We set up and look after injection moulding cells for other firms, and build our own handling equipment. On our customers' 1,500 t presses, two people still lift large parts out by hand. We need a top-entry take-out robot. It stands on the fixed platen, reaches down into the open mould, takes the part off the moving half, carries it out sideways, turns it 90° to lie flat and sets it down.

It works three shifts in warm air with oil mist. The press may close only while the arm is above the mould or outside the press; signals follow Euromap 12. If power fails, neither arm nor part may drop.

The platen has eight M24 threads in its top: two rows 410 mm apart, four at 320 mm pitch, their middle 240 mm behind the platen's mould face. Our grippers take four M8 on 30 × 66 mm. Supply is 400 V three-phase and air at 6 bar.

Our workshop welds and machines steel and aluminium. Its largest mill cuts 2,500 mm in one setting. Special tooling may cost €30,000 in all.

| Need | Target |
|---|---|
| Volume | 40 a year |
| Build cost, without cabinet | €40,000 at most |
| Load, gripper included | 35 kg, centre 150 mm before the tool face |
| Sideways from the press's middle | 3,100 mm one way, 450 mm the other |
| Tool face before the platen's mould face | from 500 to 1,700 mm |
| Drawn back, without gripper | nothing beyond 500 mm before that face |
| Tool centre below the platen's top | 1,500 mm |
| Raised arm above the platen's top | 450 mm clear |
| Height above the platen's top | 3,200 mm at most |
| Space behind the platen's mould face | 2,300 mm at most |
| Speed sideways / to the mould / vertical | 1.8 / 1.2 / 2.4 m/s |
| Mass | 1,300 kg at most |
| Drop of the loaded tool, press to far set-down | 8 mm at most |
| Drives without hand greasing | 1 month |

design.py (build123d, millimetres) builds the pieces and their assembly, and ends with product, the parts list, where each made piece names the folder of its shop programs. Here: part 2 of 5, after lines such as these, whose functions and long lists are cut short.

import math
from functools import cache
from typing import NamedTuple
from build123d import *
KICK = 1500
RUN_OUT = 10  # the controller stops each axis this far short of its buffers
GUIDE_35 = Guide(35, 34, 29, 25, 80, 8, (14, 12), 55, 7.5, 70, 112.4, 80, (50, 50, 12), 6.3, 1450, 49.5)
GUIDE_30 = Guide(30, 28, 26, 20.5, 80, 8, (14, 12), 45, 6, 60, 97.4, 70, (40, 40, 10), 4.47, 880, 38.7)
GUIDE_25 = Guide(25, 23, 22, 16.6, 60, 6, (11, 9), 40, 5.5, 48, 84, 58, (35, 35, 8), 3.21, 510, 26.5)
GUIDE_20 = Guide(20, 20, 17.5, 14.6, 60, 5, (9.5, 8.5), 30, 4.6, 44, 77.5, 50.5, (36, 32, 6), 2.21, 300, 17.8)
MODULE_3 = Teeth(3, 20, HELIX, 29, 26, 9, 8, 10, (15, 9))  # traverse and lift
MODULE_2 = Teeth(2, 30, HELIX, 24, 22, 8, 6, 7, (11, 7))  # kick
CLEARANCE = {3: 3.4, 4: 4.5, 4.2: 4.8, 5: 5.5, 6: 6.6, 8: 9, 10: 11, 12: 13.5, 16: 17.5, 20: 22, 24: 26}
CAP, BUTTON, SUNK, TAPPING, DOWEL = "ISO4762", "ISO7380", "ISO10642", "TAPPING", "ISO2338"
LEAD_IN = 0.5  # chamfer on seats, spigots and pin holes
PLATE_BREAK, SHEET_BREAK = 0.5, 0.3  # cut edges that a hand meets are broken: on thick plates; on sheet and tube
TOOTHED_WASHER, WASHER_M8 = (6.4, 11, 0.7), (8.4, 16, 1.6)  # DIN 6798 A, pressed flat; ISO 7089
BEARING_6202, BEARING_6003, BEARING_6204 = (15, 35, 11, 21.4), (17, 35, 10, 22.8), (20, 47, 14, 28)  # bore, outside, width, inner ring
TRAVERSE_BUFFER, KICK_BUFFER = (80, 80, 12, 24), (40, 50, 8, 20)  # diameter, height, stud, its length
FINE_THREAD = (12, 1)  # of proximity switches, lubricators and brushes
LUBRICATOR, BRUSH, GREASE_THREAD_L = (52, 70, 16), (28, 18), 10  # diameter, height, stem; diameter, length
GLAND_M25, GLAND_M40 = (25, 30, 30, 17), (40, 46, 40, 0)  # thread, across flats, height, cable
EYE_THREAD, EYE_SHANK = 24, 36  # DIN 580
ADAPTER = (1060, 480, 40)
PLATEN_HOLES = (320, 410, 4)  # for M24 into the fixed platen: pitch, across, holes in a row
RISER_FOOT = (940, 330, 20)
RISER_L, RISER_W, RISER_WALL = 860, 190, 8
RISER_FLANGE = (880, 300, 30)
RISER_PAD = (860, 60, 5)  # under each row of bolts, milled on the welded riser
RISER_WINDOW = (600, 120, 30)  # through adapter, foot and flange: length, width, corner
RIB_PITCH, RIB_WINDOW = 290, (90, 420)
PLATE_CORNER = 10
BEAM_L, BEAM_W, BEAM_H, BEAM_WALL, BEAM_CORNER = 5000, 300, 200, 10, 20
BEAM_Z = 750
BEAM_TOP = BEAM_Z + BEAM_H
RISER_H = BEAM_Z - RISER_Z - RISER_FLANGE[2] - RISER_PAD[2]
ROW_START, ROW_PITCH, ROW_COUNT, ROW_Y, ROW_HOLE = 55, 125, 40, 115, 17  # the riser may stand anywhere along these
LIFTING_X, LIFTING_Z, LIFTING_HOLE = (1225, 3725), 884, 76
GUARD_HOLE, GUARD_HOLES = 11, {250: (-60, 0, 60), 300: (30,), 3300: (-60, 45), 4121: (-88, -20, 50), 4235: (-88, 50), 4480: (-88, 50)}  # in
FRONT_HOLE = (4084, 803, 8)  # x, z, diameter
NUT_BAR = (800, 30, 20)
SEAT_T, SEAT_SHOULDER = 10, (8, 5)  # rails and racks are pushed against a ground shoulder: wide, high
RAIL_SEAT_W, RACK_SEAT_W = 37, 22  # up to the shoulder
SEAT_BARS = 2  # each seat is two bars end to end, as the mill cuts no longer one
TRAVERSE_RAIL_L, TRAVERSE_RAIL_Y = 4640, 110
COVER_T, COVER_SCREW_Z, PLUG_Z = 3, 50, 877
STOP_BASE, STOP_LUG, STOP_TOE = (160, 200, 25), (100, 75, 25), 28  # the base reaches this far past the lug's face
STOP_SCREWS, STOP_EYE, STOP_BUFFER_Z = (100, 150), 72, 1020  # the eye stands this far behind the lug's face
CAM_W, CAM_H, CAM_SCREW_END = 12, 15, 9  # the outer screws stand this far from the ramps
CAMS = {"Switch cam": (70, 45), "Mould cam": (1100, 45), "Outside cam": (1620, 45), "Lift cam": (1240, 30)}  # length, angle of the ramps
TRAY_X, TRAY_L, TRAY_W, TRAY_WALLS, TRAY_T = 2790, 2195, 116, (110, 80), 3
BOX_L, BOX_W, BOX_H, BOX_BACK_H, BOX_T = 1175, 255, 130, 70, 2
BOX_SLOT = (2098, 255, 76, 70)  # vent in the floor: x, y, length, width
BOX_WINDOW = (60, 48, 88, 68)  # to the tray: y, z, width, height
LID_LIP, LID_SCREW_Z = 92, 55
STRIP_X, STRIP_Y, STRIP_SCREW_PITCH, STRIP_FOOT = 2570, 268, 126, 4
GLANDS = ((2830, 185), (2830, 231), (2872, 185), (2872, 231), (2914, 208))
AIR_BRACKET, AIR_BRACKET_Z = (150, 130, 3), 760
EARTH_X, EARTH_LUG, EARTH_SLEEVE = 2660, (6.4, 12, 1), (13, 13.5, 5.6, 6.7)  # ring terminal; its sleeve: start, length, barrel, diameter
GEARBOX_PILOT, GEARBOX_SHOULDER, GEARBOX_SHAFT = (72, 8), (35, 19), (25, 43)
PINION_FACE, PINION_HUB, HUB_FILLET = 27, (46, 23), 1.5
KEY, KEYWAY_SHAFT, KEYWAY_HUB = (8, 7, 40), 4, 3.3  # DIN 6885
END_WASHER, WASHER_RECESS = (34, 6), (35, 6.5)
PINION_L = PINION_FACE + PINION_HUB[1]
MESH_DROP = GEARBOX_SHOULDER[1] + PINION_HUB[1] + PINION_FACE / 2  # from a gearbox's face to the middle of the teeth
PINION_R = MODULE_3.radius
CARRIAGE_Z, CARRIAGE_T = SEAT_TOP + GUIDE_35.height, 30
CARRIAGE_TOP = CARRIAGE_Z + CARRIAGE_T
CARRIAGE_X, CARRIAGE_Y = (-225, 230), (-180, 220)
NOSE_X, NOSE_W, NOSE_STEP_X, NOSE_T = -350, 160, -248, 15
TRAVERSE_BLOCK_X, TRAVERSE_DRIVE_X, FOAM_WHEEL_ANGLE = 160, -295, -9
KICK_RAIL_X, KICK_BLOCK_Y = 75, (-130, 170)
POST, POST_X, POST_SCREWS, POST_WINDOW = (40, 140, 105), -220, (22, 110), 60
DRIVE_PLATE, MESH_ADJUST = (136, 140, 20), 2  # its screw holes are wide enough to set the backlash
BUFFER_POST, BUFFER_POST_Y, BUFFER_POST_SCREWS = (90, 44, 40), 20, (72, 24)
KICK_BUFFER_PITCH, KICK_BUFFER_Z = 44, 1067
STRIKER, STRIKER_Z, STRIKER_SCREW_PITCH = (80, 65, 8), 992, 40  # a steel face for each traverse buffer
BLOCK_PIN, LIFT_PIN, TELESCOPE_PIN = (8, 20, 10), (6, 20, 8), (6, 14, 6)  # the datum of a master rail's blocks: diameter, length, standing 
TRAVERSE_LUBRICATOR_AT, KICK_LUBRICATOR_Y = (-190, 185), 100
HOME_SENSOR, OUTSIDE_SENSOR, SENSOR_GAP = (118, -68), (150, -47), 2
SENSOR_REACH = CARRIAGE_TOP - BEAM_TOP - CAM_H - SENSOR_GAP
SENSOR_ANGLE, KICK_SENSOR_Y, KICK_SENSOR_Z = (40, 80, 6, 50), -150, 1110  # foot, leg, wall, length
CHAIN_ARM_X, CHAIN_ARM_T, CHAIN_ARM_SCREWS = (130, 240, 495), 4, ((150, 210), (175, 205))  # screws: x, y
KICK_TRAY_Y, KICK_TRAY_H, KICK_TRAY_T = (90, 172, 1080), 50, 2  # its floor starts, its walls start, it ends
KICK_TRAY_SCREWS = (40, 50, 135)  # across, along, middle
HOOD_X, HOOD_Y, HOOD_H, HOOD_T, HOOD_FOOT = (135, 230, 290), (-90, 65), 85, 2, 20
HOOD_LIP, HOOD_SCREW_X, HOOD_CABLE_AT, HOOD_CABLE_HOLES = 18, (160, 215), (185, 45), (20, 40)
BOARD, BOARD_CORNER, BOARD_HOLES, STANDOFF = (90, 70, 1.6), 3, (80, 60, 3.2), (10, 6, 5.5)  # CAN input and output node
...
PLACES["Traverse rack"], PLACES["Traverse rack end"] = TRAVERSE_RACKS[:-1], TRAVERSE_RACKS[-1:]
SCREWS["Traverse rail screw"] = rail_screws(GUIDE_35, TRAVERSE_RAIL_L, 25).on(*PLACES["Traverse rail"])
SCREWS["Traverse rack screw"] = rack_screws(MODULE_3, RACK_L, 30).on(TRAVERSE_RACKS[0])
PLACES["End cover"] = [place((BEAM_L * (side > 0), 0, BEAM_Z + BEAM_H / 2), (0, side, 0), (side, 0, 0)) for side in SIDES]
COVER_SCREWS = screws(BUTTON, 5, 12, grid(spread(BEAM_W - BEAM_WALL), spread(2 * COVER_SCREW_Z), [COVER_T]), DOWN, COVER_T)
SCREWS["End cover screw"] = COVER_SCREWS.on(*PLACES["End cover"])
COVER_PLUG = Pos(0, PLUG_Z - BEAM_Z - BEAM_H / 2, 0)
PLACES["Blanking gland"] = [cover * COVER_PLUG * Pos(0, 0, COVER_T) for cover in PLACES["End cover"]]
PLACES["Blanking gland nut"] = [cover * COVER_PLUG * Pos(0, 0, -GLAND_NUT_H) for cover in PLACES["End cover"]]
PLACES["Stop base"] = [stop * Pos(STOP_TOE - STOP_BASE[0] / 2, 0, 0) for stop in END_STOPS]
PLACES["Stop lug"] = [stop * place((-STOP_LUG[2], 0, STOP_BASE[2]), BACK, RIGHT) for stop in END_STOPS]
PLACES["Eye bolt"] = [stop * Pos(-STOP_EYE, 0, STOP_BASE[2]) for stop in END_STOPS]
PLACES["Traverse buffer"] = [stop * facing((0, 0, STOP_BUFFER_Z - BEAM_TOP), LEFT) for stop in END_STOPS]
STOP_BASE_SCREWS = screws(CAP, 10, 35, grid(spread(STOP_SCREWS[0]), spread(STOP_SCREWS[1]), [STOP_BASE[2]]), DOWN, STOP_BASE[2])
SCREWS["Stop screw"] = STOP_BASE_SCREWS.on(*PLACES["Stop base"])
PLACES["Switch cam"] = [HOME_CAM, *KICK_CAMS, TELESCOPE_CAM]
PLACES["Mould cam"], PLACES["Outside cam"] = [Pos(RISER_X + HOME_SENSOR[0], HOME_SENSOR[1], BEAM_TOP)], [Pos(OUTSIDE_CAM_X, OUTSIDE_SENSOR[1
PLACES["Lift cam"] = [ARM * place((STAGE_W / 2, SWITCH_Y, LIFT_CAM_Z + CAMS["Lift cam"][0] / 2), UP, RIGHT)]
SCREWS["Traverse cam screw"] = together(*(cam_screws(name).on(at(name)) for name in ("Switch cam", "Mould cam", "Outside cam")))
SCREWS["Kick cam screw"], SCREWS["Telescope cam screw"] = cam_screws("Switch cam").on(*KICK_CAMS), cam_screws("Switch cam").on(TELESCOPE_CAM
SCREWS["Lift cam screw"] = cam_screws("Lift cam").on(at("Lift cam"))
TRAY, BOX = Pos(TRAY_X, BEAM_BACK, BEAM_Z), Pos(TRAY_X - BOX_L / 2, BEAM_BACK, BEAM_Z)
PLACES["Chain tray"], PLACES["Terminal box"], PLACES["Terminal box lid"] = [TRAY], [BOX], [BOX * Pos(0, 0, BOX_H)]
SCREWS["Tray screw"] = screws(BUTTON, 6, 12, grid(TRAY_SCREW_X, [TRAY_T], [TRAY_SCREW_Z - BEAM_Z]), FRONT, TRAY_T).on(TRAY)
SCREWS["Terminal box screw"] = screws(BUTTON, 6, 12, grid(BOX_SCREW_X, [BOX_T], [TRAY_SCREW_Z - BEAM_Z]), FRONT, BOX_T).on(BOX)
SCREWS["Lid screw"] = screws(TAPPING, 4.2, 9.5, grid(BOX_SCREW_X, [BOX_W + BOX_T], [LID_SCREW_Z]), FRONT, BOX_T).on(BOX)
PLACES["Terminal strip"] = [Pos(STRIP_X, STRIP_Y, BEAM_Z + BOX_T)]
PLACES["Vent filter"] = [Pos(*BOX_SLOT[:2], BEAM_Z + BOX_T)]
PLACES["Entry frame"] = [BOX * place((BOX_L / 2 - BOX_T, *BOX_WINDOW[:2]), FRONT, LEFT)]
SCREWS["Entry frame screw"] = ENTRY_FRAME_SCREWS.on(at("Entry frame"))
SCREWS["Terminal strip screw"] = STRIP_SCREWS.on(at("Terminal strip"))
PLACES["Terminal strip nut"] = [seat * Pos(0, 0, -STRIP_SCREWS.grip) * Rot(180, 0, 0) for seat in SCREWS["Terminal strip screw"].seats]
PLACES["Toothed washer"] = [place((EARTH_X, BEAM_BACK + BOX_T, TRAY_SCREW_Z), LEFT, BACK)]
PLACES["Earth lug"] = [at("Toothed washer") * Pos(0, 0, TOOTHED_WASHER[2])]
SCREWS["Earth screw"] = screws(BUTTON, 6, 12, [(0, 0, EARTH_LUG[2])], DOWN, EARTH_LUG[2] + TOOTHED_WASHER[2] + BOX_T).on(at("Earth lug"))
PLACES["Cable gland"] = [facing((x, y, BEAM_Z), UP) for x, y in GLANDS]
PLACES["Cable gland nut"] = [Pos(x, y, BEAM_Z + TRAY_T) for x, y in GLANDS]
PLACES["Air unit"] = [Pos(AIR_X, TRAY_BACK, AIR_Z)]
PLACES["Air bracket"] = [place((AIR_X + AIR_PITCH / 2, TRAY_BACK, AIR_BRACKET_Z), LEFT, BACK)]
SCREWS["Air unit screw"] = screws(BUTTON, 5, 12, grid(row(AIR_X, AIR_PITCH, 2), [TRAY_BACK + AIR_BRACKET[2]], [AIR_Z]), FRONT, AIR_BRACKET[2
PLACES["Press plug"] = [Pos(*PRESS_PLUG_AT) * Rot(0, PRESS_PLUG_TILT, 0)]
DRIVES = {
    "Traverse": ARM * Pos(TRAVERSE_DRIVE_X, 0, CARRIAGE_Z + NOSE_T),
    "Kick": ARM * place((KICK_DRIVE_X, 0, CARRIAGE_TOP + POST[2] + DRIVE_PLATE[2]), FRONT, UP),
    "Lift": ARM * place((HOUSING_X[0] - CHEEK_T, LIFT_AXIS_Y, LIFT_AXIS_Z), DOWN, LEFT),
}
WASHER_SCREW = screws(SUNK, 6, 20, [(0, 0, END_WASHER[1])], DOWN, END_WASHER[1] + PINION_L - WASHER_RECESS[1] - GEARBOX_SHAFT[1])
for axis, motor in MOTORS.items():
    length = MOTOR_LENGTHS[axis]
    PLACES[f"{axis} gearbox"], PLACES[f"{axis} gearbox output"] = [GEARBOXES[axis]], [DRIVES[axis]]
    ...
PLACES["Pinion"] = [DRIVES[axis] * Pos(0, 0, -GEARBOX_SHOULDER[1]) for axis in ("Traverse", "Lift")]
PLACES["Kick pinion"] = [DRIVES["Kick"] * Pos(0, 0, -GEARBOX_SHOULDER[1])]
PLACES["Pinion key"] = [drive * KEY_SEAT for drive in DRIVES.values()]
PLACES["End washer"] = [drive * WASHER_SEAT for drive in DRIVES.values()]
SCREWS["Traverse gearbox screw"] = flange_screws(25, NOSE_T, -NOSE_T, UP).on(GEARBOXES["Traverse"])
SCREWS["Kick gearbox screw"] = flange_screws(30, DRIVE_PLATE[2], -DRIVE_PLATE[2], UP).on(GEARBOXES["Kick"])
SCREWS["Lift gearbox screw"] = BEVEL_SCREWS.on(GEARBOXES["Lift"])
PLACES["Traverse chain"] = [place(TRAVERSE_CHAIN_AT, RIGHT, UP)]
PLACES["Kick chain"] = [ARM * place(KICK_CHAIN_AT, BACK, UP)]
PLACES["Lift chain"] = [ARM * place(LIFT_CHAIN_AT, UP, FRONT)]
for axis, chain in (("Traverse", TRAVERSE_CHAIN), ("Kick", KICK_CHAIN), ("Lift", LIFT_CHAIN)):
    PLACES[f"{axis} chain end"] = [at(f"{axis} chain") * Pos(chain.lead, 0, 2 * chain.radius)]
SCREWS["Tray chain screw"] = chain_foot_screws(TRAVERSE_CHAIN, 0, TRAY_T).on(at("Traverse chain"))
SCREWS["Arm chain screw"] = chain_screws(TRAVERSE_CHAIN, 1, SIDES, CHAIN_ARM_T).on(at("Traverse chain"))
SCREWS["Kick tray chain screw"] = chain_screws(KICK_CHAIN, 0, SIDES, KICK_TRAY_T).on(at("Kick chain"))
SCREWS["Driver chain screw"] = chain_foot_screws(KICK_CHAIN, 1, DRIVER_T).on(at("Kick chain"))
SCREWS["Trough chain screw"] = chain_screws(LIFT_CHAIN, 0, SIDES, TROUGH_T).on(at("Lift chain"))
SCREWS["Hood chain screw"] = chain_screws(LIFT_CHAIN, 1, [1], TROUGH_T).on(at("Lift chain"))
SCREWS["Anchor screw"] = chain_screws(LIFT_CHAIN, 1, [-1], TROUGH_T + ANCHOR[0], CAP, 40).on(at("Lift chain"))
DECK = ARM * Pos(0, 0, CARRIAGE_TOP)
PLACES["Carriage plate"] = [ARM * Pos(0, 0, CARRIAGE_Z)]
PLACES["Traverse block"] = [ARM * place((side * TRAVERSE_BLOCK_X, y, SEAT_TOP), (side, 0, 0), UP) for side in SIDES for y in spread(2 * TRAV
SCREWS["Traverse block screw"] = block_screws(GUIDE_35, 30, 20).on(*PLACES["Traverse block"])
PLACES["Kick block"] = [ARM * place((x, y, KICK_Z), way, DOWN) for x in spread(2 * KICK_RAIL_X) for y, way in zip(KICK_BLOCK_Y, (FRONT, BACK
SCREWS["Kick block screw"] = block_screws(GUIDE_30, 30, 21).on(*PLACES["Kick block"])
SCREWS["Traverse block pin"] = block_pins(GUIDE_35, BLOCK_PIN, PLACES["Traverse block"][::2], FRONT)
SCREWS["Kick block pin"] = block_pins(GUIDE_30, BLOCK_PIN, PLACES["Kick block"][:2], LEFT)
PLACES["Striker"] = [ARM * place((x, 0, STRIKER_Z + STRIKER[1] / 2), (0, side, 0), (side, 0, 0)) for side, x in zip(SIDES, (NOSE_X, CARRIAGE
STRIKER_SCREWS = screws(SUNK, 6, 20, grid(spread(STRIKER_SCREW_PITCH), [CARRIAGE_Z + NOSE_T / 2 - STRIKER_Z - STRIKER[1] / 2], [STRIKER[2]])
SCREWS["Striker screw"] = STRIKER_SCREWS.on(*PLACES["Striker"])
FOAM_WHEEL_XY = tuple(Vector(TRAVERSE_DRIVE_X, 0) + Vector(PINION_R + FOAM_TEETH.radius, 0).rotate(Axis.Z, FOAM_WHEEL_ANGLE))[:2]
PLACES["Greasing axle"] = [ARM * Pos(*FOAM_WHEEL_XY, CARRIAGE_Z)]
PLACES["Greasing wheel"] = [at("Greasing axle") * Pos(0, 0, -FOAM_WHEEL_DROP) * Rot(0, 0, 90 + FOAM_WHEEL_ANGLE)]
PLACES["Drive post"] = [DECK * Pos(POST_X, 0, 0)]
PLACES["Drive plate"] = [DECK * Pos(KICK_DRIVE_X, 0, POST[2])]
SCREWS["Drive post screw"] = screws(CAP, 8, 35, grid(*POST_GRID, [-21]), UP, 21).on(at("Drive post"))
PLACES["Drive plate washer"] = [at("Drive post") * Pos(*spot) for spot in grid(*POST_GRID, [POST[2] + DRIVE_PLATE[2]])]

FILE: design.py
SCREWS["Drive plate screw"] = screws(CAP, 8, 35, [(0, 0, WASHER_M8[2])], DOWN, WASHER_M8[2] + DRIVE_PLATE[2]).on(*PLACES["Drive plate washer"])
PLACES["Buffer post"] = [DECK * Pos(0, BUFFER_POST_Y, 0)]
SCREWS["Buffer post screw"] = screws(CAP, 8, 35, grid(*map(spread, BUFFER_POST_SCREWS), [-21]), UP, 21).on(at("Buffer post"))
PLACES["Kick buffer"] = [ARM * facing((x, BUFFER_POST_Y + side * BUFFER_POST[1] / 2, KICK_BUFFER_Z), (0, -side, 0)) for side in SIDES for x in spread(KICK_BUFFER_PITCH)]
KICK_SENSOR_X = KICK_W / 2 + CAM_H + SENSOR_GAP + SENSOR_REACH
PLACES["Proximity switch"] = [DECK * Pos(*HOME_SENSOR), ARM * facing((KICK_SENSOR_X, KICK_SENSOR_Y, KICK_SENSOR_Z), LEFT)]
PLACES["Outside switch"] = [DECK * Pos(*OUTSIDE_SENSOR)]
KICK_BRUSH_X = -KICK_W / 2 - MODULE_2.rack_back - MODULE_2.module - BRUSH[1]
PLACES["Sensor angle"] = [DECK * Pos(KICK_SENSOR_X - SENSOR_ANGLE[2], KICK_SENSOR_Y, 0), DECK * Pos(KICK_BRUSH_X, KICK_LUBRICATOR_Y, 0) * Rot(0, 0, 180)]  # the second carries the kick's lubricator
SENSOR_ANGLE_SCREWS = screws(CAP, 6, 16, grid([SENSOR_ANGLE[0] * 0.6], spread(SENSOR_ANGLE[3] * 0.6), [SENSOR_ANGLE[2]]), DOWN, SENSOR_ANGLE[2])
SCREWS["Sensor angle screw"] = SENSOR_ANGLE_SCREWS.on(*PLACES["Sensor angle"])
# A lubricator feeds each rack: the traverse's by a hose and the greasing wheel, the kick's and the lift's by a brush.
ANGLE_MOUTH = facing((SENSOR_ANGLE[2], 0, KICK_SENSOR_Z - CARRIAGE_TOP), LEFT)
PLACES["Lubricator"] = [DECK * Pos(*TRAVERSE_LUBRICATOR_AT), at("Sensor angle", 2) * ANGLE_MOUTH, ARM * facing((LIFT_LUBRICATOR_AT[0], KICK_NOSE_Y, LIFT_LUBRICATOR_AT[1]), FRONT)]
PLACES["Grease elbow"], PLACES["Kick brush"], PLACES["Lift brush"] = (
    [lubricator * Pos(0, 0, -wall) * Rot(0, 180, 0)] for lubricator, wall in zip(PLACES["Lubricator"], (CARRIAGE_T, SENSOR_ANGLE[2], HOUSING_T)))
CHAIN_ARM_Y = TRAVERSE_CHAIN_AT[1] - TRAVERSE_CHAIN.width / 2 - TRAVERSE_CHAIN.boss - CHAIN_ARM_T
PLACES["Chain arm"] = [ARM * Pos(CHAIN_ARM_X[1], CHAIN_ARM_Y, CARRIAGE_Z - CHAIN_ARM_T)]
SCREWS["Chain arm screw"] = screws(CAP, 8, 20, grid(*CHAIN_ARM_SCREWS, [CARRIAGE_Z - CHAIN_ARM_T]), UP, CHAIN_ARM_T).on(ARM)
PLACES["Kick tray"] = [DECK * Pos(KICK_CHAIN_AT[0], KICK_TRAY_Y[0], 0)]
KICK_TRAY_GRID = grid(spread(KICK_TRAY_SCREWS[0]), spread(KICK_TRAY_SCREWS[1]), [KICK_TRAY_T])
SCREWS["Kick tray screw"] = screws(BUTTON, 6, 12, KICK_TRAY_GRID, DOWN, KICK_TRAY_T).on(DECK * Pos(KICK_CHAIN_AT[0], KICK_TRAY_SCREWS[2], 0))
PLACES["Carriage hood"] = [DECK * Pos(HOOD_X[0], 0, 0)]
HOOD_SCREW_Y = (HOOD_Y[0] - HOOD_FOOT * 0.65, HOOD_Y[1] + HOOD_FOOT * 0.65)
SCREWS["Carriage hood screw"] = screws(BUTTON, 5, 12, grid(HOOD_SCREW_X, HOOD_SCREW_Y, [HOOD_T]), DOWN, HOOD_T).on(DECK)
HOOD_MOUTHS = [facing((HOOD_CABLE_AT[0] - HOOD_X[0], y, HOOD_CABLE_AT[1]), (0, side, 0)) for side, y in zip(SIDES, HOOD_Y)]
PLACES["Switch grommet"], PLACES["Bus grommet"] = ([at("Carriage hood") * mouth] for mouth in HOOD_MOUTHS)
SADDLE_FRONT = SADDLE_Y - SADDLE_T
BOARD_BEDS = [DECK * Pos(*CARRIAGE_BOARD_AT) * Rot(0, 0, 90), ARM * place((VALVES_X, SADDLE_FRONT, HEAD_BOARD_Z), RIGHT, FRONT)]
BOARD_GRID = grid(spread(BOARD_HOLES[0]), spread(BOARD_HOLES[1]), [0])
STANDOFF_STUDS = screws(CAP, 3, STANDOFF[1], BOARD_GRID, DOWN, 0)
BOARD_SCREWS = screws(CAP, 3, 6, BOARD_GRID, DOWN, BOARD[2]).on(Pos(0, 0, STANDOFF[0] + BOARD[2]))
PLACES["Node board"] = [bed * Pos(0, 0, STANDOFF[0]) for bed in BOARD_BEDS]
PLACES["Carriage standoff"], PLACES["Head standoff"] = (STANDOFF_STUDS.on(bed).seats for bed in BOARD_BEDS)
SCREWS["Carriage board screw"], SCREWS["Head board screw"] = (BOARD_SCREWS.on(bed) for bed in BOARD_BEDS)

# Kick beam
KICK_BEAM = ARM * Pos(0, KICK_NOSE_Y, KICK_Z)
KICK_SIDE = KICK_W / 2
PLACES["Kick beam"] = [KICK_BEAM]
PLACES["Kick rail"] = [KICK_BEAM * place((x, KICK_RAIL_START + KICK_RAIL_L / 2, 0), BACK, DOWN) for x in spread(2 * KICK_RAIL_X)]
SCREWS["Kick rail screw"] = rail_screws(GUIDE_30, KICK_RAIL_L, 25).on(*PLACES["Kick rail"])
PLACES["Kick rack"] = [KICK_BEAM * place((-KICK_SIDE - MODULE_2.rack_back, KICK_RACK_START + KICK_RACK_L, KICK_FLOOR + MODULE_2.rack_w / 2), FRONT, UP)]
SCREWS["Kick rack screw"] = rack_screws(MODULE_2, KICK_RACK_L, 30).on(at("Kick rack"))
KICK_STOP_REACH = BUFFER_POST[1] / 2 + KICK_BUFFER[1] + RUN_OUT + KICK_STOP[1] / 2
PLACES["Kick stop"] = [ARM * place((0, y, KICK_Z), RIGHT, DOWN) for y in (BUFFER_POST_Y - KICK_STOP_REACH, BUFFER_POST_Y + KICK_STOP_REACH + KICK)]
KICK_STOP_BOLTS = screws(CAP, 8, 40, grid(*map(spread, KICK_STOP_SCREWS), [29]), DOWN, 29)
SCREWS["Kick stop screw"] = KICK_STOP_BOLTS.on(*PLACES["Kick stop"])
CABLE_WAYS = [facing((KICK_SIDE, y, CABLE_WAY_Z), LEFT) for y in CABLE_WAY_Y]
PLACES["Beam grommet"] = [KICK_BEAM * mouth for mouth in CABLE_WAYS]
PLACES["Tail cover"] = [KICK_BEAM * place((0, KICK_L, 0), LEFT, BACK)]
SCREWS["Tail cover screw"] = screws(BUTTON, 6, 12, grid(spread(2 * KICK_WEB_X), KICK_BOSS_Z[::2], [COVER_T]), DOWN, COVER_T).on(at("Tail cover"))
DRIVER_Y = KICK_CHAIN_AT[1] + KICK_CHAIN.lead - sum(CHAIN_SCREWS) / 2
PLACES["Chain driver"] = [ARM * Pos(KICK_SIDE, DRIVER_Y, DRIVER_Z[0])]
SCREWS["Chain driver screw"] = screws(BUTTON, 6, 10, grid([DRIVER_T], spread(DRIVER_SCREW_PITCH), [DRIVER_Z[1] - DRIVER_Z[0]]), LEFT, DRIVER_T).on(at("Chain driver"))

# Lift housing
HOUSING_FRONT = KICK_NOSE_Y - HOUSING_T
HOUSING_MIDDLE = KICK_NOSE_Y - HOUSING_T / 2
CHEEK_OUT = (HOUSING_X[0] - CHEEK_T, HOUSING_X[1] + CHEEK_T)
PLACES["Housing plate"] = [ARM * place((0, KICK_NOSE_Y, LIFT_AXIS_Z), RIGHT, FRONT)]
PLACES["Gearbox cheek"], PLACES["Trough cheek"] = ([ARM * place((x, LIFT_AXIS_Y, LIFT_AXIS_Z), BACK, RIGHT)] for x in (CHEEK_OUT[0], HOUSING_X[1]))
SCREWS["Housing screw"] = screws(CAP, 10, 50, grid(spread(2 * KICK_WEB_X), [-30], KICK_BOSS_Z[::2]), BACK, 30).on(KICK_BEAM)
SCREWS["Housing dowel"] = screws(DOWEL, 8, 40, grid(spread(2 * KICK_WEB_X), [-25], KICK_BOSS_Z[1:2]), BACK, 25).on(KICK_BEAM)
for name, side, x in (("Gearbox cheek", -1, HOUSING_X[0]), ("Trough cheek", 1, HOUSING_X[1])):
    SCREWS[f"{name} screw"] = screws(CAP, 10, 35, grid([x + side * 17], [HOUSING_MIDDLE], CHEEK_SCREW_Z), (-side, 0, 0), 17).on(ARM)
    SCREWS[f"{name} dowel"] = screws(DOWEL, 8, 40, grid([x + side * 25], [HOUSING_MIDDLE], CHEEK_DOWEL_Z), (-side, 0, 0), 25).on(ARM)
STAGE_BACK, STAGE_FRONT = STAGE_Y + STAGE_D / 2, STAGE_Y - STAGE_D / 2
PLACES["Lift block"] = [ARM * place((x, STAGE_BACK, z), way, BACK) for x in spread(2 * LIFT_RAIL_X) for z, way in zip(LIFT_BLOCK_Z, (DOWN, UP))]
SCREWS["Lift block screw"] = block_screws(GUIDE_25, 45, 38).on(*PLACES["Lift block"])
SCREWS["Lift block pin"] = block_pins(GUIDE_25, LIFT_PIN, PLACES["Lift block"][2:], LEFT)
TROUGH_LEFT = LIFT_CHAIN_AT[0] - TROUGH_W / 2
TROUGH_ARM_L = TROUGH_LEFT - CHEEK_OUT[1]
PLACES["Chain trough"] = [ARM * Pos(LIFT_CHAIN_AT[0], TROUGH_Y[1], TROUGH_Z[0])]
PLACES["Trough arm"], PLACES["Trough stay"] = ([ARM * place((CHEEK_OUT[1], TROUGH_MOUNT_Y, z), UP, RIGHT)] for z in (TROUGH_ARM_Z, STAY_Z))
TROUGH_ARM_BOLTS = screws(CAP, 6, 80, grid(spread(TROUGH_ARM_SCREWS), [0], [TROUGH_ARM_L + TROUGH_T]), DOWN, TROUGH_ARM_L + TROUGH_T)
SCREWS["Trough screw"] = TROUGH_ARM_BOLTS._replace(seats=[*TROUGH_ARM_BOLTS.on(at("Trough arm")).seats, at("Trough stay") * Pos(0, 0, TROUGH_ARM_BOLTS.grip)])
PLACES["Switch plate"] = [ARM * place((CHEEK_OUT[1], SWITCH_Y, SWITCH_Z + sum(SWITCH_BODY[1:]) - SWITCH_PLATE[1] / 2), BACK, RIGHT)]
PLACES["Arm-up switch"] = PLACES["Arm-up lever"] = [ARM * Pos(CHEEK_OUT[1], SWITCH_Y, SWITCH_Z)]
SWITCH_SCREW_Z = [SWITCH_BODY[1] + SWITCH_BODY[2] / 2 + z for z in spread(SWITCH_SCREW_PITCH)]
SWITCH_SCREWS = screws(BUTTON, 4, 12, grid([SWITCH_PLATE[2]], [0], SWITCH_SCREW_Z), LEFT, SWITCH_PLATE[2])
SCREWS["Switch screw"] = SWITCH_SCREWS.on(at("Arm-up switch"))
SCREWS["Switch plate screw"] = screws(BUTTON, 6, 16, grid([CHEEK_OUT[1] + SWITCH_PLATE[2]], [SWITCH_Y], SWITCH_PLATE_SCREW_Z), LEFT, SWITCH_PLATE[2]).on(ARM)

# First stage. Its two ends are alike, the lower one turned over.
STAGE = ARM * Pos(0, STAGE_Y, STAGE_Z)
STAGE_ENDS = [STAGE * Rot(0, 180, 0), STAGE * Pos(0, 0, STAGE_L)]
PLACES["First stage"], PLACES["Stop plate"] = [STAGE], STAGE_ENDS
PLACES["Lift rail"] = [STAGE * place((x, STAGE_D / 2, STAGE_L / 2), UP, BACK) for x in spread(2 * LIFT_RAIL_X)]
PLACES["Telescope rail"] = [STAGE * place((x, -STAGE_D / 2, STAGE_L / 2), UP, FRONT) for x in spread(2 * LIFT_RAIL_X)]
SCREWS["Lift rail screw"] = rail_screws(GUIDE_25, LIFT_RAIL_L, 25).on(*PLACES["Lift rail"])
SCREWS["Telescope rail screw"] = rail_screws(GUIDE_20, LIFT_RAIL_L, 20).on(*PLACES["Telescope rail"])
PLACES["Lift rack"] = [DRIVES["Lift"] * Pos(LIFT_AXIS_Z - LIFT_RACK_TOP, PINION_R, -MESH_DROP)]
SCREWS["Lift rack screw"] = rack_screws(MODULE_3, LIFT_RACK_L, 30).on(at("Lift rack"))
PLACES["Telescope buffer"], PLACES["Lift buffer"] = ([end * facing((0, y, 0), UP) for end in STAGE_ENDS] for y in STOP_PLATE_BUFFERS)
PLACES["Idler head"] = [end * Pos(0, 0, STOP_PLATE_T) for end in STAGE_ENDS]
HEAD_SCREWS = screws(CAP, 8, 80, grid(spread(2 * STAGE_BOSS_AT[0]), spread(2 * STAGE_BOSS_AT[1]), [45]), DOWN, 45 + STOP_PLATE_T)
TENSION_SCREWS = screws(CAP, 6, 60, grid(spread(2 * HEAD_TENSION_X), [BELT_Y], [HEAD[2]]), DOWN, HEAD[2] - HEAD_AXLE_Z - BEARING_6202[0] / 2)
SCREWS["Idler head screw"], SCREWS["Tension screw"] = HEAD_SCREWS.on(*PLACES["Idler head"]), TENSION_SCREWS.on(*PLACES["Idler head"])
IDLER_SEAT = place((0, BELT_Y, HEAD_AXLE_Z), UP, RIGHT)
PLACES["Idler"] = PLACES["Idler axle"] = [head * IDLER_SEAT for head in PLACES["Idler head"]]
PLACES["Idler bearing outer"] = PLACES["Idler bearing inner"] = [idler * Pos(0, 0, z) for idler in PLACES["Idler"] for z in (-IDLER_W / 2, IDLER_W / 2 - BEARING_6202[2])]
PLACES["Idler shim"] = [idler * Pos(0, 0, z) for idler in PLACES["Idler"] for z in (-IDLER_W / 2 - IDLER_SHIM[2], IDLER_W / 2)]
PLACES["Belt"] = [STAGE * Pos(0, BELT_Y, -STOP_PLATE_T - HEAD_AXLE_Z)]
PLACES["Belt clamp"] = [ARM * place((0, HOUSING_FRONT, CLAMP_Z[0]), RIGHT, FRONT), ARM * place((0, SADDLE_Y, CLAMP_Z[1]), RIGHT, BACK)]
PLACES["Clamp plate"] = [clamp * Pos(0, 0, CLAMP_H) for clamp in PLACES["Belt clamp"]]
CLAMP_BOLTS = screws(CAP, 5, 65, grid(*map(spread, CLAMP_SCREWS), [CLAMP_H + CLAMP_PLATE_T]), DOWN, CLAMP_H + CLAMP_PLATE_T)
SCREWS["Housing clamp screw"], SCREWS["Saddle clamp screw"] = (CLAMP_BOLTS.on(clamp) for clamp in PLACES["Belt clamp"])

CLOSING_SCREWS = screws(CAP, 4, 40, grid(spread(CLAMP_SCREWS[0]), spread(CLAMP_CLOSING_PITCH), [CLAMP_CLOSING_SINK]), UP, CLAMP_H - CLAMP_CLOSING_SINK)
SCREWS["Housing belt screw"], SCREWS["Saddle belt screw"] = (CLOSING_SCREWS.on(clamp) for clamp in PLACES["Belt clamp"])

# Second stage
TUBE = ARM * Pos(0, TUBE_Y, TUBE_Z[0])
TUBE_L, TUBE_SIDE = TUBE_Z[1] - TUBE_Z[0], TUBE_W / 2
PLACES["Telescope block"] = [ARM * place((x, STAGE_FRONT, z), way, FRONT) for x in spread(2 * LIFT_RAIL_X) for z, way in zip(SADDLE_BLOCK_Z, (DOWN, UP))]
SCREWS["Telescope block screw"] = block_screws(GUIDE_20, 12, 7).on(*PLACES["Telescope block"])
SCREWS["Telescope block pin"] = block_pins(GUIDE_20, TELESCOPE_PIN, PLACES["Telescope block"][2:], LEFT)
PLACES["Telescope switch"] = [ARM * facing((TELESCOPE_SENSOR_AT[0], SADDLE_FRONT, TELESCOPE_SENSOR_AT[1]), BACK)]
TELESCOPE_SENSOR_REACH = STAGE_FRONT - SENSOR_GAP - SADDLE_FRONT
PLACES["Saddle"] = [ARM * place((0, SADDLE_Y, SADDLE_Z[0]), RIGHT, FRONT)]
PLACES["Saddle stop"] = [ARM * place((0, SADDLE_Y, z - side * SADDLE_STOP[1] / 2), RIGHT, BACK) for side, z in zip(SIDES, SADDLE_Z)]
SADDLE_STOP_BOLTS = screws(CAP, 8, 25, grid([0], spread(SADDLE_STOP_SCREWS), [11]), DOWN, 11)
SCREWS["Saddle stop screw"] = SADDLE_STOP_BOLTS.on(*PLACES["Saddle stop"])
PLACES["Second stage"], PLACES["Tube cap"] = [TUBE], [TUBE * Pos(0, 0, TUBE_L)]
FIN_FRONT = SADDLE_FRONT - TUBE_FIN[1]
SCREWS["Second stage screw"] = screws(CAP, 6, 20, grid(spread(2 * TUBE_SCREW_X), [FIN_FRONT], TUBE_SCREW_Z), BACK, TUBE_FIN[1]).on(ARM)
SCREWS["Second stage dowel"] = screws(DOWEL, 6, 14, [(side * TUBE_SCREW_X, FIN_FRONT, z) for side, z in zip(SIDES, TUBE_DOWEL_Z)], BACK, TUBE_FIN[1]).on(ARM)
TUBE_END_GRID = (spread(TUBE_END_SCREWS), spread(TUBE_END_SCREWS))
SCREWS["Tube cap screw"] = screws(BUTTON, 6, 12, grid(*TUBE_END_GRID, [CAP_T]), DOWN, CAP_T).on(at("Tube cap"))
SCREWS["Tube plug screw"] = screws(BUTTON, 6, 6, [(TUBE_PLUG_AT[0], TUBE_Y - TUBE_SIDE, TUBE_PLUG_AT[1])], BACK, 0).on(ARM)
TUBE_HOSE_MOUTH = facing((TUBE_SIDE, 0, TUBE_HOSE_HOLE[1] - TUBE_Z[0]), LEFT)
PLACES["Hose grommet"] = [TUBE * TUBE_HOSE_MOUTH]
PLACES["Hose duct"] = [ARM * Pos(TUBE_SIDE + DUCT[0] / 2, DUCT_Y, DUCT_Z)]
SCREWS["Duct screw"] = screws(BUTTON, 4, 6, grid([TUBE_SIDE + DUCT[2]], [DUCT_Y], DUCT_SCREW_Z), LEFT, DUCT[2]).on(ARM)
PLACES["Tool coupling"] = [ARM * Pos(TUBE_SIDE + COUPLING[0] / 2, DUCT_Y, COUPLING_Z)]
COUPLING_BOLTS = screws(CAP, 4, 25, grid([21 - COUPLING[0] / 2], [0], spread(COUPLING_SCREWS)), LEFT, 21)
SCREWS["Coupling screw"] = COUPLING_BOLTS.on(at("Tool coupling"))
COUPLING_MOUTHS = [facing((0, y, side * COUPLING[2] / 2), (0, 0, -side)) for side in SIDES for y in spread(COUPLING_PORTS)]
PLACES["Coupling fitting"] = [at("Tool coupling") * mouth for mouth in COUPLING_MOUTHS]
SHELF_Z = (VALVE_BOX_Z[0], VALVE_BOX_Z[1] - SHELF_T)
PLACES["Valve box shelf"] = [ARM * Pos(VALVE_BOX_X[0], SADDLE_FRONT, z) for z in SHELF_Z]
PLACES["Valve box window"] = [ARM * Pos(VALVE_BOX_X[0], VALVE_BOX_Y, VALVE_BOX_Z[0] - WINDOW_LAP)]
SHELF_SCREW_U = [x - VALVE_BOX_X[0] for x in SHELF_SCREW_X]
SHELF_BOLTS = screws(CAP, 4, 25, grid(SHELF_SCREW_U, [SADDLE_T], [SHELF_T / 2]), FRONT, SADDLE_T)
WINDOW_SCREWS = screws(BUTTON, 4, 10, grid(SHELF_SCREW_U, [VALVE_BOX_Y - SADDLE_FRONT - WINDOW_T], [SHELF_T / 2]), BACK, WINDOW_T)
SCREWS["Shelf screw"], SCREWS["Window screw"] = SHELF_BOLTS.on(*PLACES["Valve box shelf"]), WINDOW_SCREWS.on(*PLACES["Valve box shelf"])
PLACES["Valve terminal"] = [ARM * place((VALVES_X, SADDLE_FRONT, VALVES_Z), RIGHT, FRONT)]
VALVE_BOLTS = screws(CAP, 5, 35, grid(spread(VALVE_SCREWS), [0], [VALVES[2]]), DOWN, VALVES[2])
SCREWS["Valve terminal screw"] = VALVE_BOLTS.on(at("Valve terminal"))
VALVE_MOUTHS = [facing((x, -VALVES[1] / 2, VALVES[2] / 2), BACK) for x in spread(VALVE_PORTS, 5)]  # flip in and out, gripper, vacuum, supply
PLACES["Valve fitting"], PLACES["Supply fitting"] = ([at("Valve terminal") * mouth for mouth in mouths] for mouths in (VALVE_MOUTHS[:-1], VALVE_MOUTHS[-1:]))
PLACES["Chain hood"] = [ARM * Pos(LIFT_CHAIN_AT[0], CHAIN_HOOD_Y, CHAIN_HOOD_Z[0])]
CHAIN_HOOD_MOUTH = facing((-TROUGH_W / 2, CHAIN_HOOD_HOLE[0] - CHAIN_HOOD_Y, CHAIN_HOOD_HOLE[1] - CHAIN_HOOD_Z[0]), RIGHT)
PLACES["Head grommet"] = [at("Chain hood") * CHAIN_HOOD_MOUTH]
SCREWS["Chain hood screw"] = screws(BUTTON, 5, 12, grid([WING_X + TROUGH_T], [SADDLE_Y - SADDLE_T / 2], CHAIN_HOOD_SCREW_Z), LEFT, TROUGH_T).on(ARM)
PLACES["Chain anchor"] = [ARM * place((LIFT_CHAIN_AT[0] + TROUGH_W / 2, LIFT_CHAIN_AT[1] - 2 * LIFT_CHAIN.radius, ANCHOR_Z), UP, RIGHT)]
PLACES["Height flag"] = [ARM * place((FLAG_X, SADDLE_Y, FLAG_Z + FLAG[1] / 2), LEFT, BACK)]
SCREWS["Flag screw"] = screws(CAP, 5, 16, grid([FLAG_X], [SADDLE_Y + FLAG[2]], FLAG_SCREW_Z), FRONT, FLAG[2]).on(ARM)

# Wrist, about its pivot
PIVOT_Y = TUBE_Y - ROD_Y
WRIST = ARM * Pos(0, PIVOT_Y, PIVOT_Z)
ROD_AXIS = WRIST * Pos(0, ROD_Y, 0)
FLIP_AXIS = WRIST * place((0, 0, 0), DOWN, RIGHT)  # z along the axle, y toward the rack
FLIP_BEARING_X = FORK[0] / 2 + FORK_SHOULDER[1]
FLIP_BEARING_OUT = FLIP_BEARING_X + BEARING_6003[2]
PLACES["Wrist body"], PLACES["Foot plate"] = [WRIST], [ROD_AXIS * Pos(0, 0, WRIST_TOP)]
SCREWS["Foot plate screw"] = screws(CAP, 6, 20, grid(*TUBE_END_GRID, [6.5]), UP, FOOT_PLATE_T - 6.5).on(at("Foot plate"))
SCREWS["Wrist screw"] = screws(CAP, 5, 25, grid(spread(2 * WRIST_SCREW_X), WRIST_SCREW_Y, [WRIST_TOP - WRIST_FLANGE[1]]), UP, WRIST_FLANGE[1]).on(WRIST)
SCREWS["Wrist dowel"] = screws(DOWEL, 6, 20, grid(spread(2 * WRIST_DOWEL_X), WRIST_SCREW_Y[:1], [WRIST_TOP + FOOT_PLATE_T]), DOWN, FOOT_PLATE_T).on(WRIST)
PLACES["Flip cylinder"] = [at("Foot plate") * Pos(0, 0, FOOT_PLATE_T)]
CYLINDER_BOLTS = screws(CAP, 6, 16, grid(spread(CYLINDER_SCREWS), spread(CYLINDER_SCREWS), [6.5 - FOOT_PLATE_T]), UP, FOOT_PLATE_T - 6.5)
SCREWS["Cylinder screw"] = CYLINDER_BOLTS.on(at("Flip cylinder"))
CYLINDER_MOUTHS = [Pos(0, 0, CYLINDER_L), place((PORT_X, 0, PORT_Z), UP, RIGHT)]
PLACES["Barrel fitting"], PLACES["Throttle elbow"] = ([at("Flip cylinder") * mouth] for mouth in CYLINDER_MOUTHS)
PLACES["Flip rack"], PLACES["Flip cylinder rod"] = [ROD_AXIS], [ROD_AXIS * Pos(0, 0, RACK_TOP)]
PAD_MOUTH = facing((0, WRIST_BACK, 0), FRONT)
PLACES["Rack pad"] = [WRIST * PAD_MOUTH]
PAD_SCREWS = screws(CAP, 5, 16, grid(spread(PAD_SCREW_PITCH), [0], [PAD_FLANGE[1]]), DOWN, PAD_FLANGE[1])
SCREWS["Rack pad screw"] = PAD_SCREWS.on(at("Rack pad"))
PLACES["Flip pinion"] = PLACES["Flip axle"] = [FLIP_AXIS]
PLACES["Flip bearing outer"] = PLACES["Flip bearing inner"] = [FLIP_AXIS * Pos(0, 0, z) for z in (-FLIP_BEARING_OUT, FLIP_BEARING_X)]
PLACES["Support ring"] = [FLIP_AXIS * Pos(0, 0, z) for z in (-FLIP_BEARING_X, FLIP_PINION_W / 2)]
PLACES["Circlip"] = [FLIP_AXIS * Pos(0, 0, -FLIP_BEARING_OUT - CIRCLIP[1])]
SET_SCREW = (6, 8)
PLACES["Pinion set screw"] = [WRIST * facing((0, AXLE_FLAT[1] - BEARING_6003[0] / 2 - SET_SCREW[1], 0), BACK)]
PLACES["Tool plate"] = [WRIST * place((0, -TOOL_FACE, 0), RIGHT, FRONT)]
SCREWS["Tool plate screw"] = screws(CAP, 6, 40, grid(*map(spread, HUB_SCREWS), [-9]), DOWN, TOOL_FACE - FLIP_FLAT - 9).on(at("Tool plate"))
FLIP_STOP_OUT = TOOL_FACE - TOOL_PLATE[2] - WRIST_NOSE
FLIP_STOP_MOUTHS = [facing((FLIP_STOPS_AT[0][0], -WRIST_NOSE, FLIP_STOPS_AT[0][1]), BACK), facing((*FLIP_STOPS_AT[1], -WRIST_NOSE), UP)]
WRIST_SENSOR_MOUTHS = [facing((WRIST_W / 2, ROD_Y, RACK_NECK_Z + rise), LEFT) for rise in (0, round(ROD_STROKE))]
PLACES["Flip stop"], PLACES["Flip switch"] = ([WRIST * mouth for mouth in mouths] for mouths in (FLIP_STOP_MOUTHS, WRIST_SENSOR_MOUTHS))

for name, fastener in SCREWS.items():
    PLACES[name] = [seat * Pos(0, 0, -fastener.length) if fastener.standard == DOWEL else seat for seat in fastener.seats]


# ================================================================ Riser and traverse beam
def bored_plate(size, holes, window=None, corner=PLATE_CORNER, edge=0):
    """A rectangular plate on z = 0, with a window in its middle; edge is the chamfer round both faces."""
    with BuildPart() as plate:
        with BuildSketch():
            RectangleRounded(*size[:2], corner) if corner else Rectangle(*size[:2])
            if window:
                RectangleRounded(*window, mode=Mode.SUBTRACT)
        extrude(amount=size[2])
        if edge:
            chamfer(plate.edges().filter_by(Plane.XY), edge)
        drill(holes)
    return plate.part


ADAPTER_HOLES = [
    *drillings(grid(spread(PLATEN_HOLES[0], PLATEN_HOLES[2]), spread(PLATEN_HOLES[1]), [ADAPTER[2]]), DOWN, CLEARANCE[24], ADAPTER[2], mouth=CLEARANCE[24] + 2 * PLATE_BREAK),
    *into("Platen adapter", "Foot bolt").tapped(ADAPTER[2]),
]


def make_platen_adapter(holes=ADAPTER_HOLES):
    return bored_plate(ADAPTER, holes, RISER_WINDOW, 2 * PLATE_CORNER, PLATE_BREAK)


RISER_FOOT_HOLES = into("Riser foot", "Foot bolt").clear()


def make_riser_foot(holes=RISER_FOOT_HOLES):
    return bored_plate(RISER_FOOT, holes, RISER_WINDOW, edge=PLATE_BREAK)


def make_riser_wall():
    with BuildPart() as wall:
        with BuildSketch():
            Rectangle(RISER_L, RISER_H)
        extrude(amount=RISER_WALL)
        chamfer(wall.edges().filter_by(Axis.Y).group_by(Axis.Z)[-1], PLATE_BREAK)  # the riser's upright corners; the other edges lie in welds
    return wall.part


def make_riser_end():
    return bored_plate((RISER_W - 2 * RISER_WALL, RISER_H, RISER_WALL), [], corner=0)


def make_riser_rib():
    return bored_plate((RISER_W - 2 * RISER_WALL, RISER_H, RISER_WALL), [], (*RIB_WINDOW, RISER_WINDOW[2]), corner=0)


RISER_FLANGE_HOLES = into("Riser flange", "Beam bolt").clear(RISER_FLANGE[2])


def make_riser_flange(holes=RISER_FLANGE_HOLES):
    return bored_plate(RISER_FLANGE, holes, RISER_WINDOW, PLATE_CORNER / 2, PLATE_BREAK)


RISER_PAD_HOLES = [hole for hole in into("Riser pad", "Beam bolt").clear(RISER_PAD[2], RISER_FLANGE[2]) if abs(hole.at.position.Y) < 1]


def make_riser_pad(holes=RISER_PAD_HOLES):
    return bored_plate(RISER_PAD, holes, corner=0)


NUT_BAR_HOLES = [hole for hole in into("Nut bar", "Beam bolt").tapped(NUT_BAR[2]) if abs(hole.at.position.Y) < 1]


def make_nut_bar(holes=NUT_BAR_HOLES):
    return bored_plate(NUT_BAR, holes, corner=0)


def through_seat(name):
    """Rail and rack screws are tapped through seat and beam in one."""
    fastener = into("Traverse beam", name)
    return fastener._replace(grip=fastener.grip + SEAT_T).tapped(BEAM_WALL)


def open_holes(points, way, d):
    """Holes in the beam's wall that a hand reaches; their mouths are broken."""
    return drillings(points, way, d, BEAM_WALL, mouth=d + 2 * SHEET_BREAK)

BEAM_HOLES = [
    *open_holes(grid(row(ROW_START, ROW_PITCH, ROW_COUNT), spread(2 * ROW_Y), [-BEAM_H / 2]), UP, ROW_HOLE),
    *(hole for side in SIDES for hole in open_holes(grid(LIFTING_X, [side * BEAM_BACK], [LIFTING_Z - BEAM_Z - BEAM_H / 2]), (0, -side, 0), LIFTING_HOLE)),
    *drillings([(eye.position.X, 0, BEAM_H / 2) for eye in PLACES["Eye bolt"]], DOWN, CLEARANCE[EYE_THREAD], BEAM_WALL),
    *open_holes([(x, y, -BEAM_H / 2) for x, ys in GUARD_HOLES.items() for y in ys], UP, GUARD_HOLE),
    *open_holes([(FRONT_HOLE[0], -BEAM_BACK, FRONT_HOLE[1] - BEAM_Z - BEAM_H / 2)], BACK, FRONT_HOLE[2]),
    *through_seat("Traverse rail screw"),
    *through_seat("Traverse rack screw"),
    *(hole for name in ("Stop screw", "Traverse cam screw", "Tray screw", "Terminal box screw", "Earth screw") for hole in into("Traverse beam", name).tapped(BEAM_WALL)),
    *into("Traverse beam", "End cover screw").tapped(),
]


def make_traverse_beam(holes=BEAM_HOLES):
    with BuildPart() as beam:
        with BuildSketch(Plane.YZ):  # hollow section to EN 10219
            RectangleRounded(BEAM_W, BEAM_H, BEAM_CORNER)
            RectangleRounded(BEAM_W - 2 * BEAM_WALL, BEAM_H - 2 * BEAM_WALL, BEAM_CORNER - BEAM_WALL, mode=Mode.SUBTRACT)
        extrude(amount=BEAM_L)
        chamfer(beam.edges().filter_by(Plane.YZ), SHEET_BREAK)
        drill(holes)
    return beam.part


RAIL_DATUM_Y, RACK_DATUM_Y = GUIDE_35.rail_w / 2, MODULE_3.rack_hole  # from the screws to the shoulder


def shouldered_seat(length, width, datum, holes):
    """A bar on z = 0, with its screws on y = 0 and its shoulder at y = datum."""
    edge, back, top = datum - width, datum + SEAT_SHOULDER[0], SEAT_T + SEAT_SHOULDER[1]
    with BuildPart() as seat:
        with BuildSketch(Plane.YZ):
            outline([(edge, 0), (back, 0), (back, top), (datum, top), (datum, SEAT_T), (edge, SEAT_T)])
        extrude(amount=length / 2, both=True)
        drill(holes)
    return seat.part


RAIL_SEAT_HOLES = rail_screws(GUIDE_35, TRAVERSE_RAIL_L / SEAT_BARS, 25).on(Pos(0, 0, SEAT_T)).tapped(SEAT_T)


def make_rail_seat(holes=RAIL_SEAT_HOLES):
    return shouldered_seat(TRAVERSE_RAIL_L / SEAT_BARS, RAIL_SEAT_W, RAIL_DATUM_Y, holes)


RACK_SEAT_HOLES = [hole for hole in into("Rack seat", "Traverse rack screw").tapped(SEAT_T) if hole.at.position.X < RACK_L / SEAT_BARS / 2]


def make_rack_seat(holes=RACK_SEAT_HOLES):
    return shouldered_seat(RACK_L / SEAT_BARS, RACK_SEAT_W, RACK_DATUM_Y, holes)


END_COVER_HOLES = [*COVER_SCREWS.clear(), Drilling(COVER_PLUG * Pos(0, 0, COVER_T), GLAND_M40[0] + 0.5, COVER_T)]


def make_end_cover(holes=END_COVER_HOLES):
    return bored_plate((BEAM_W, BEAM_H, COVER_T), holes, corner=BEAM_CORNER)


STOP_BASE_HOLES = [*STOP_BASE_SCREWS.clear(), *drillings([(STOP_BASE[0] / 2 - STOP_TOE - STOP_EYE, 0, STOP_BASE[2])], DOWN, EYE_THREAD, STOP_BASE[2], "tapped")]


def make_stop_base(holes=STOP_BASE_HOLES):
    return bored_plate(STOP_BASE, holes)


STOP_LUG_HOLES = drillings([(0, STOP_BUFFER_Z - BEAM_TOP - STOP_BASE[2], STOP_LUG[2])], DOWN, TRAVERSE_BUFFER[2], STOP_LUG[2], "tapped")


def make_stop_lug(holes=STOP_LUG_HOLES):
    w, h, t = STOP_LUG
    with BuildPart() as lug:
        with BuildSketch():
            outline([(-w / 2, 0), (w / 2, 0), (w / 2, h, t), (-w / 2, h, t)])
        extrude(amount=t)
        drill(holes)
    return lug.part


def ramped_cam(name):
    length, angle = CAMS[name]
    with BuildPart() as cam:
        with BuildSketch(Plane.XZ):
            Trapezoid(length, CAM_H, angle, align=(Align.CENTER, Align.MIN))
        extrude(amount=CAM_W / 2, both=True)
        drill(cam_screws(name).clear())
    return cam.part


def make_switch_cam():
    return ramped_cam("Switch cam")


def make_mould_cam():
    return ramped_cam("Mould cam")


def make_outside_cam():
    return ramped_cam("Outside cam")


def make_lift_cam():
    return ramped_cam("Lift cam")


TRAY_CHAIN_HOLES = into("Chain tray", "Tray chain screw").clear()
CHAIN_TRAY_HOLES = [
    *into("Chain tray", "Tray screw").clear(),
    *drillings([(x - TRAY_X, y - BEAM_BACK, 0) for x, y in GLANDS], UP, GLAND_M25[0] + 0.5, TRAY_T),
]


def make_chain_tray(holes=CHAIN_TRAY_HOLES + TRAY_CHAIN_HOLES, edge=SHEET_BREAK):
    with BuildPart() as tray:
        with BuildSketch(Plane.YZ):
            outline(folded([(0, TRAY_WALLS[0]), (0, 0), (TRAY_W, 0), (TRAY_W, TRAY_WALLS[1])], TRAY_T, TRAY_T))
        extrude(amount=TRAY_L)
        if edge:
            chamfer(cut_edges(tray.part, TRAY_T), edge)
        drill(holes)
    return tray.part


LID_SCREW_PILOT = 3.3
TERMINAL_BOX_HOLES = [
    *into("Terminal box", "Terminal box screw").clear(),
    *into("Terminal box", "Entry frame screw").clear(),
    *into("Terminal box", "Earth screw").clear(BOX_T, EARTH_LUG[2] + TOOTHED_WASHER[2]),
    *into("Terminal box", "Lid screw").clear(BOX_T, BOX_T, d=LID_SCREW_PILOT),
    *into("Terminal box", "Terminal strip screw").clear(BOX_T, STRIP_FOOT),
]


def make_terminal_box(holes=TERMINAL_BOX_HOLES, edge=SHEET_BREAK):
    bend, half = 2 * BOX_T + 1, BOX_L / 2  # the corners are relieved a little past the bends
    with BuildPart() as box:
        with BuildSketch(Plane.YZ):
            outline(folded([(0, BOX_H), (0, 0), (BOX_W, 0), (BOX_W, BOX_BACK_H)], BOX_T, BOX_T))
        extrude(amount=half - bend, both=True)
        with BuildSketch(Plane.XZ.offset(-BOX_W / 2)):
            outline(folded([(-half, BOX_H), (-half, 0), (half, 0), (half, BOX_H)], BOX_T, BOX_T))
        extrude(amount=BOX_W / 2 - bend, both=True)
        with Locations(*grid(spread(BOX_L - BOX_T), [BOX_W / 2], [bend + 1])):  # the end walls close the corners
            Box(BOX_T, BOX_W - 1, BOX_H - bend - 1, align=ON_FACE)
        with BuildSketch(Plane.YZ.offset(half)), Locations(BOX_WINDOW[:2]):
            RectangleRounded(*BOX_WINDOW[2:], PLATE_CORNER)
        extrude(amount=-BOX_T, mode=Mode.SUBTRACT)
        with BuildSketch(), Locations((BOX_SLOT[0] - BOX.position.X, BOX_SLOT[1] - BEAM_BACK)):
            RectangleRounded(*BOX_SLOT[2:], PLATE_CORNER / 2)
        extrude(amount=BOX_T, mode=Mode.SUBTRACT)
        if edge:
            chamfer(cut_edges(box.part, BOX_T), edge)
        drill(holes)
    return box.part


LID_HOLES = into("Terminal box lid", "Lid screw").clear()


def make_terminal_box_lid(holes=LID_HOLES, edge=SHEET_BREAK):
    with BuildPart() as lid:
        with BuildSketch(Plane.YZ):
            outline(folded([(1, 0), (BOX_W, 0), (BOX_W, -LID_LIP)], BOX_T, BOX_T))
        extrude(amount=BOX_L / 2 - BOX_T - 1, both=True)
        with Locations((0, 1, 0)):  # it lies on the end walls
            Box(BOX_L, BOX_W - BOX_T - 2, BOX_T, align=(Align.CENTER, Align.MIN, Align.MIN))
        if edge:
            chamfer(cut_edges(lid.part, BOX_T), edge)
        drill(holes)
    return lid.part


AIR_BRACKET_HOLES = into("Air bracket", "Air unit screw").clear()


def make_air_bracket(holes=AIR_BRACKET_HOLES):
    return bored_plate(AIR_BRACKET, holes)


# ================================================================ Pinions
def keyed_pinion(teeth):
    """Its hub's end lies at z = 0."""
    hub_d, hub_l = PINION_HUB
    bore, recess = GEARBOX_SHAFT[0] / 2, WASHER_RECESS[1] - PINION_L
    with BuildPart() as pinion:
        with Locations((0, 0, -hub_l - PINION_FACE / 2)):
            add(helical_gear(teeth, PINION_FACE))
        turned([(0, 0), (hub_d / 2 - LEAD_IN, 0), (hub_d / 2, -LEAD_IN), (hub_d / 2, -hub_l, HUB_FILLET), (hub_d / 2 + 2 * HUB_FILLET, -hub_l), (hub_d / 2 + 2 * HUB_FILLET, -hub_l - 1), (0, -hub_l - 1)])
        turned([(0, 0), (bore + LEAD_IN, 0), (bore, -LEAD_IN), (bore, recess), (WASHER_RECESS[0] / 2, recess), (WASHER_RECESS[0] / 2, -PINION_L), (0, -PINION_L)], Mode.SUBTRACT)
        Box(bore + KEYWAY_HUB, KEY[0], PINION_L, align=(Align.MIN, Align.CENTER, Align.MAX), mode=Mode.SUBTRACT)
    return pinion.part


def make_pinion():
    return keyed_pinion(MODULE_3)


def make_kick_pinion():
    return keyed_pinion(MODULE_2)


def make_end_washer():
    r, t = END_WASHER[0] / 2, END_WASHER[1]
    with BuildPart() as washer:
        turned([(0, 0), (r, 0), (r, t - LEAD_IN), (r - LEAD_IN, t), (0, t)])
        drill(WASHER_SCREW.clear(t))
    return washer.part


# ================================================================ Carriage
def fine_thread(mouth, depth):
    return Drilling(mouth, FINE_THREAD[0], depth, "tapped", pitch=FINE_THREAD[1])


PILOT_BORE = GEARBOX_PILOT[0]

CARRIAGE_HOLES = [
    *drillings([(TRAVERSE_DRIVE_X, 0, NOSE_T)], DOWN, PILOT_BORE, NOSE_T, "bored"),
    *into("Carriage plate", "Traverse gearbox screw").clear(),
    *(hole for name in ("Traverse block screw", "Kick block screw", "Drive post screw", "Buffer post screw") for hole in into("Carriage plate", name).clear(sunk=CARRIAGE_T - SCREWS[name].grip)),
    *(hole for name in ("Chain arm screw", "Sensor angle screw", "Kick tray screw", "Carriage hood screw", "Striker screw") for hole in into("Carriage plate", name).tapped()),
    *(hole for name in ("Traverse block pin", "Kick block pin") for hole in into("Carriage plate", name).reamed_blind()),
    *STANDOFF_STUDS.on(BOARD_BEDS[0]).seen_from(at("Carriage plate")).tapped(),
    *drillings([(*FOAM_WHEEL_XY, 0)], UP, 8, 16, "tapped", blind=True),
    *(fine_thread(Pos(*spot, CARRIAGE_T), CARRIAGE_T) for spot in (HOME_SENSOR, OUTSIDE_SENSOR, TRAVERSE_LUBRICATOR_AT)),
]


def make_carriage_plate(holes=CARRIAGE_HOLES):
    (left, right), (front, back), nose = CARRIAGE_X, CARRIAGE_Y, NOSE_W / 2
    corners = [(left, front), (right, front), (right, back), (left, back), (left, nose), (NOSE_X, nose), (NOSE_X, -nose), (left, -nose)]
    with BuildPart() as plate:
        with BuildSketch():
            outline([(*corner, PLATE_CORNER + 2) for corner in corners])
        extrude(amount=CARRIAGE_T)
        with Locations((NOSE_STEP_X, 0, NOSE_T)):  # the seat of the traverse gearbox
            Box(NOSE_STEP_X - NOSE_X, NOSE_W, CARRIAGE_T, align=(Align.MAX, Align.CENTER, Align.MIN), mode=Mode.SUBTRACT)
        drill(holes)
    return plate.part


STRIKER_HOLES = STRIKER_SCREWS.clear()


def make_striker(holes=STRIKER_HOLES):
    return bored_plate(STRIKER, holes)


DRIVE_POST_HOLES = [*into("Drive post", "Drive post screw").tapped(), *into("Drive post", "Drive plate screw").tapped()]


def make_drive_post(holes=DRIVE_POST_HOLES):
    with BuildPart() as post:
        with BuildSketch(Plane.YZ), Locations((0, POST[2] / 2)):
            Rectangle(POST[1], POST[2])
            Circle(POST_WINDOW / 2, mode=Mode.SUBTRACT)
        extrude(amount=POST[0] / 2, both=True)
        drill(holes)
    return post.part


DRIVE_PLATE_HOLES = [
    *drillings([(0, 0, DRIVE_PLATE[2])], DOWN, PILOT_BORE, DRIVE_PLATE[2], "bored"),
    *into("Drive plate", "Kick gearbox screw").clear(),
    *into("Drive plate", "Drive plate screw").clear(DRIVE_PLATE[2], WASHER_M8[2], d=8 + MESH_ADJUST),
]


def make_drive_plate(holes=DRIVE_PLATE_HOLES):
    with BuildPart() as plate:
        with BuildSketch(), Locations((POST_X - POST[0] / 2 - KICK_DRIVE_X, 0)):
            RectangleRounded(*DRIVE_PLATE[:2], PLATE_CORNER / 2, align=(Align.MIN, Align.CENTER))
        extrude(amount=DRIVE_PLATE[2])
        drill(holes)
    return plate.part


BUFFER_POST_HOLES = [
    *into("Buffer post", "Buffer post screw").tapped(),
    *drillings(grid(spread(KICK_BUFFER_PITCH), [-BUFFER_POST[1] / 2], [KICK_BUFFER_Z - CARRIAGE_TOP]), BACK, KICK_BUFFER[2], BUFFER_POST[1], "tapped"),
]


def make_buffer_post(holes=BUFFER_POST_HOLES):
    return bored_plate(BUFFER_POST, holes, corner=0)


SENSOR_ANGLE_HOLES = [*SENSOR_ANGLE_SCREWS.clear(), fine_thread(ANGLE_MOUTH, SENSOR_ANGLE[2])]


def make_sensor_angle(holes=SENSOR_ANGLE_HOLES):
    foot, leg, wall, length = SENSOR_ANGLE
    with BuildPart() as angle:
        with BuildSketch(Plane.XZ):
            outline([(0, 0), (foot, 0), (foot, wall), (wall, wall), (wall, leg), (0, leg)])
        extrude(amount=length / 2, both=True)
        drill(holes)
    return angle.part


CHAIN_ARM_HOLES = [*into("Chain arm", "Chain arm screw").clear(), *into("Chain arm", "Arm chain screw").clear()]
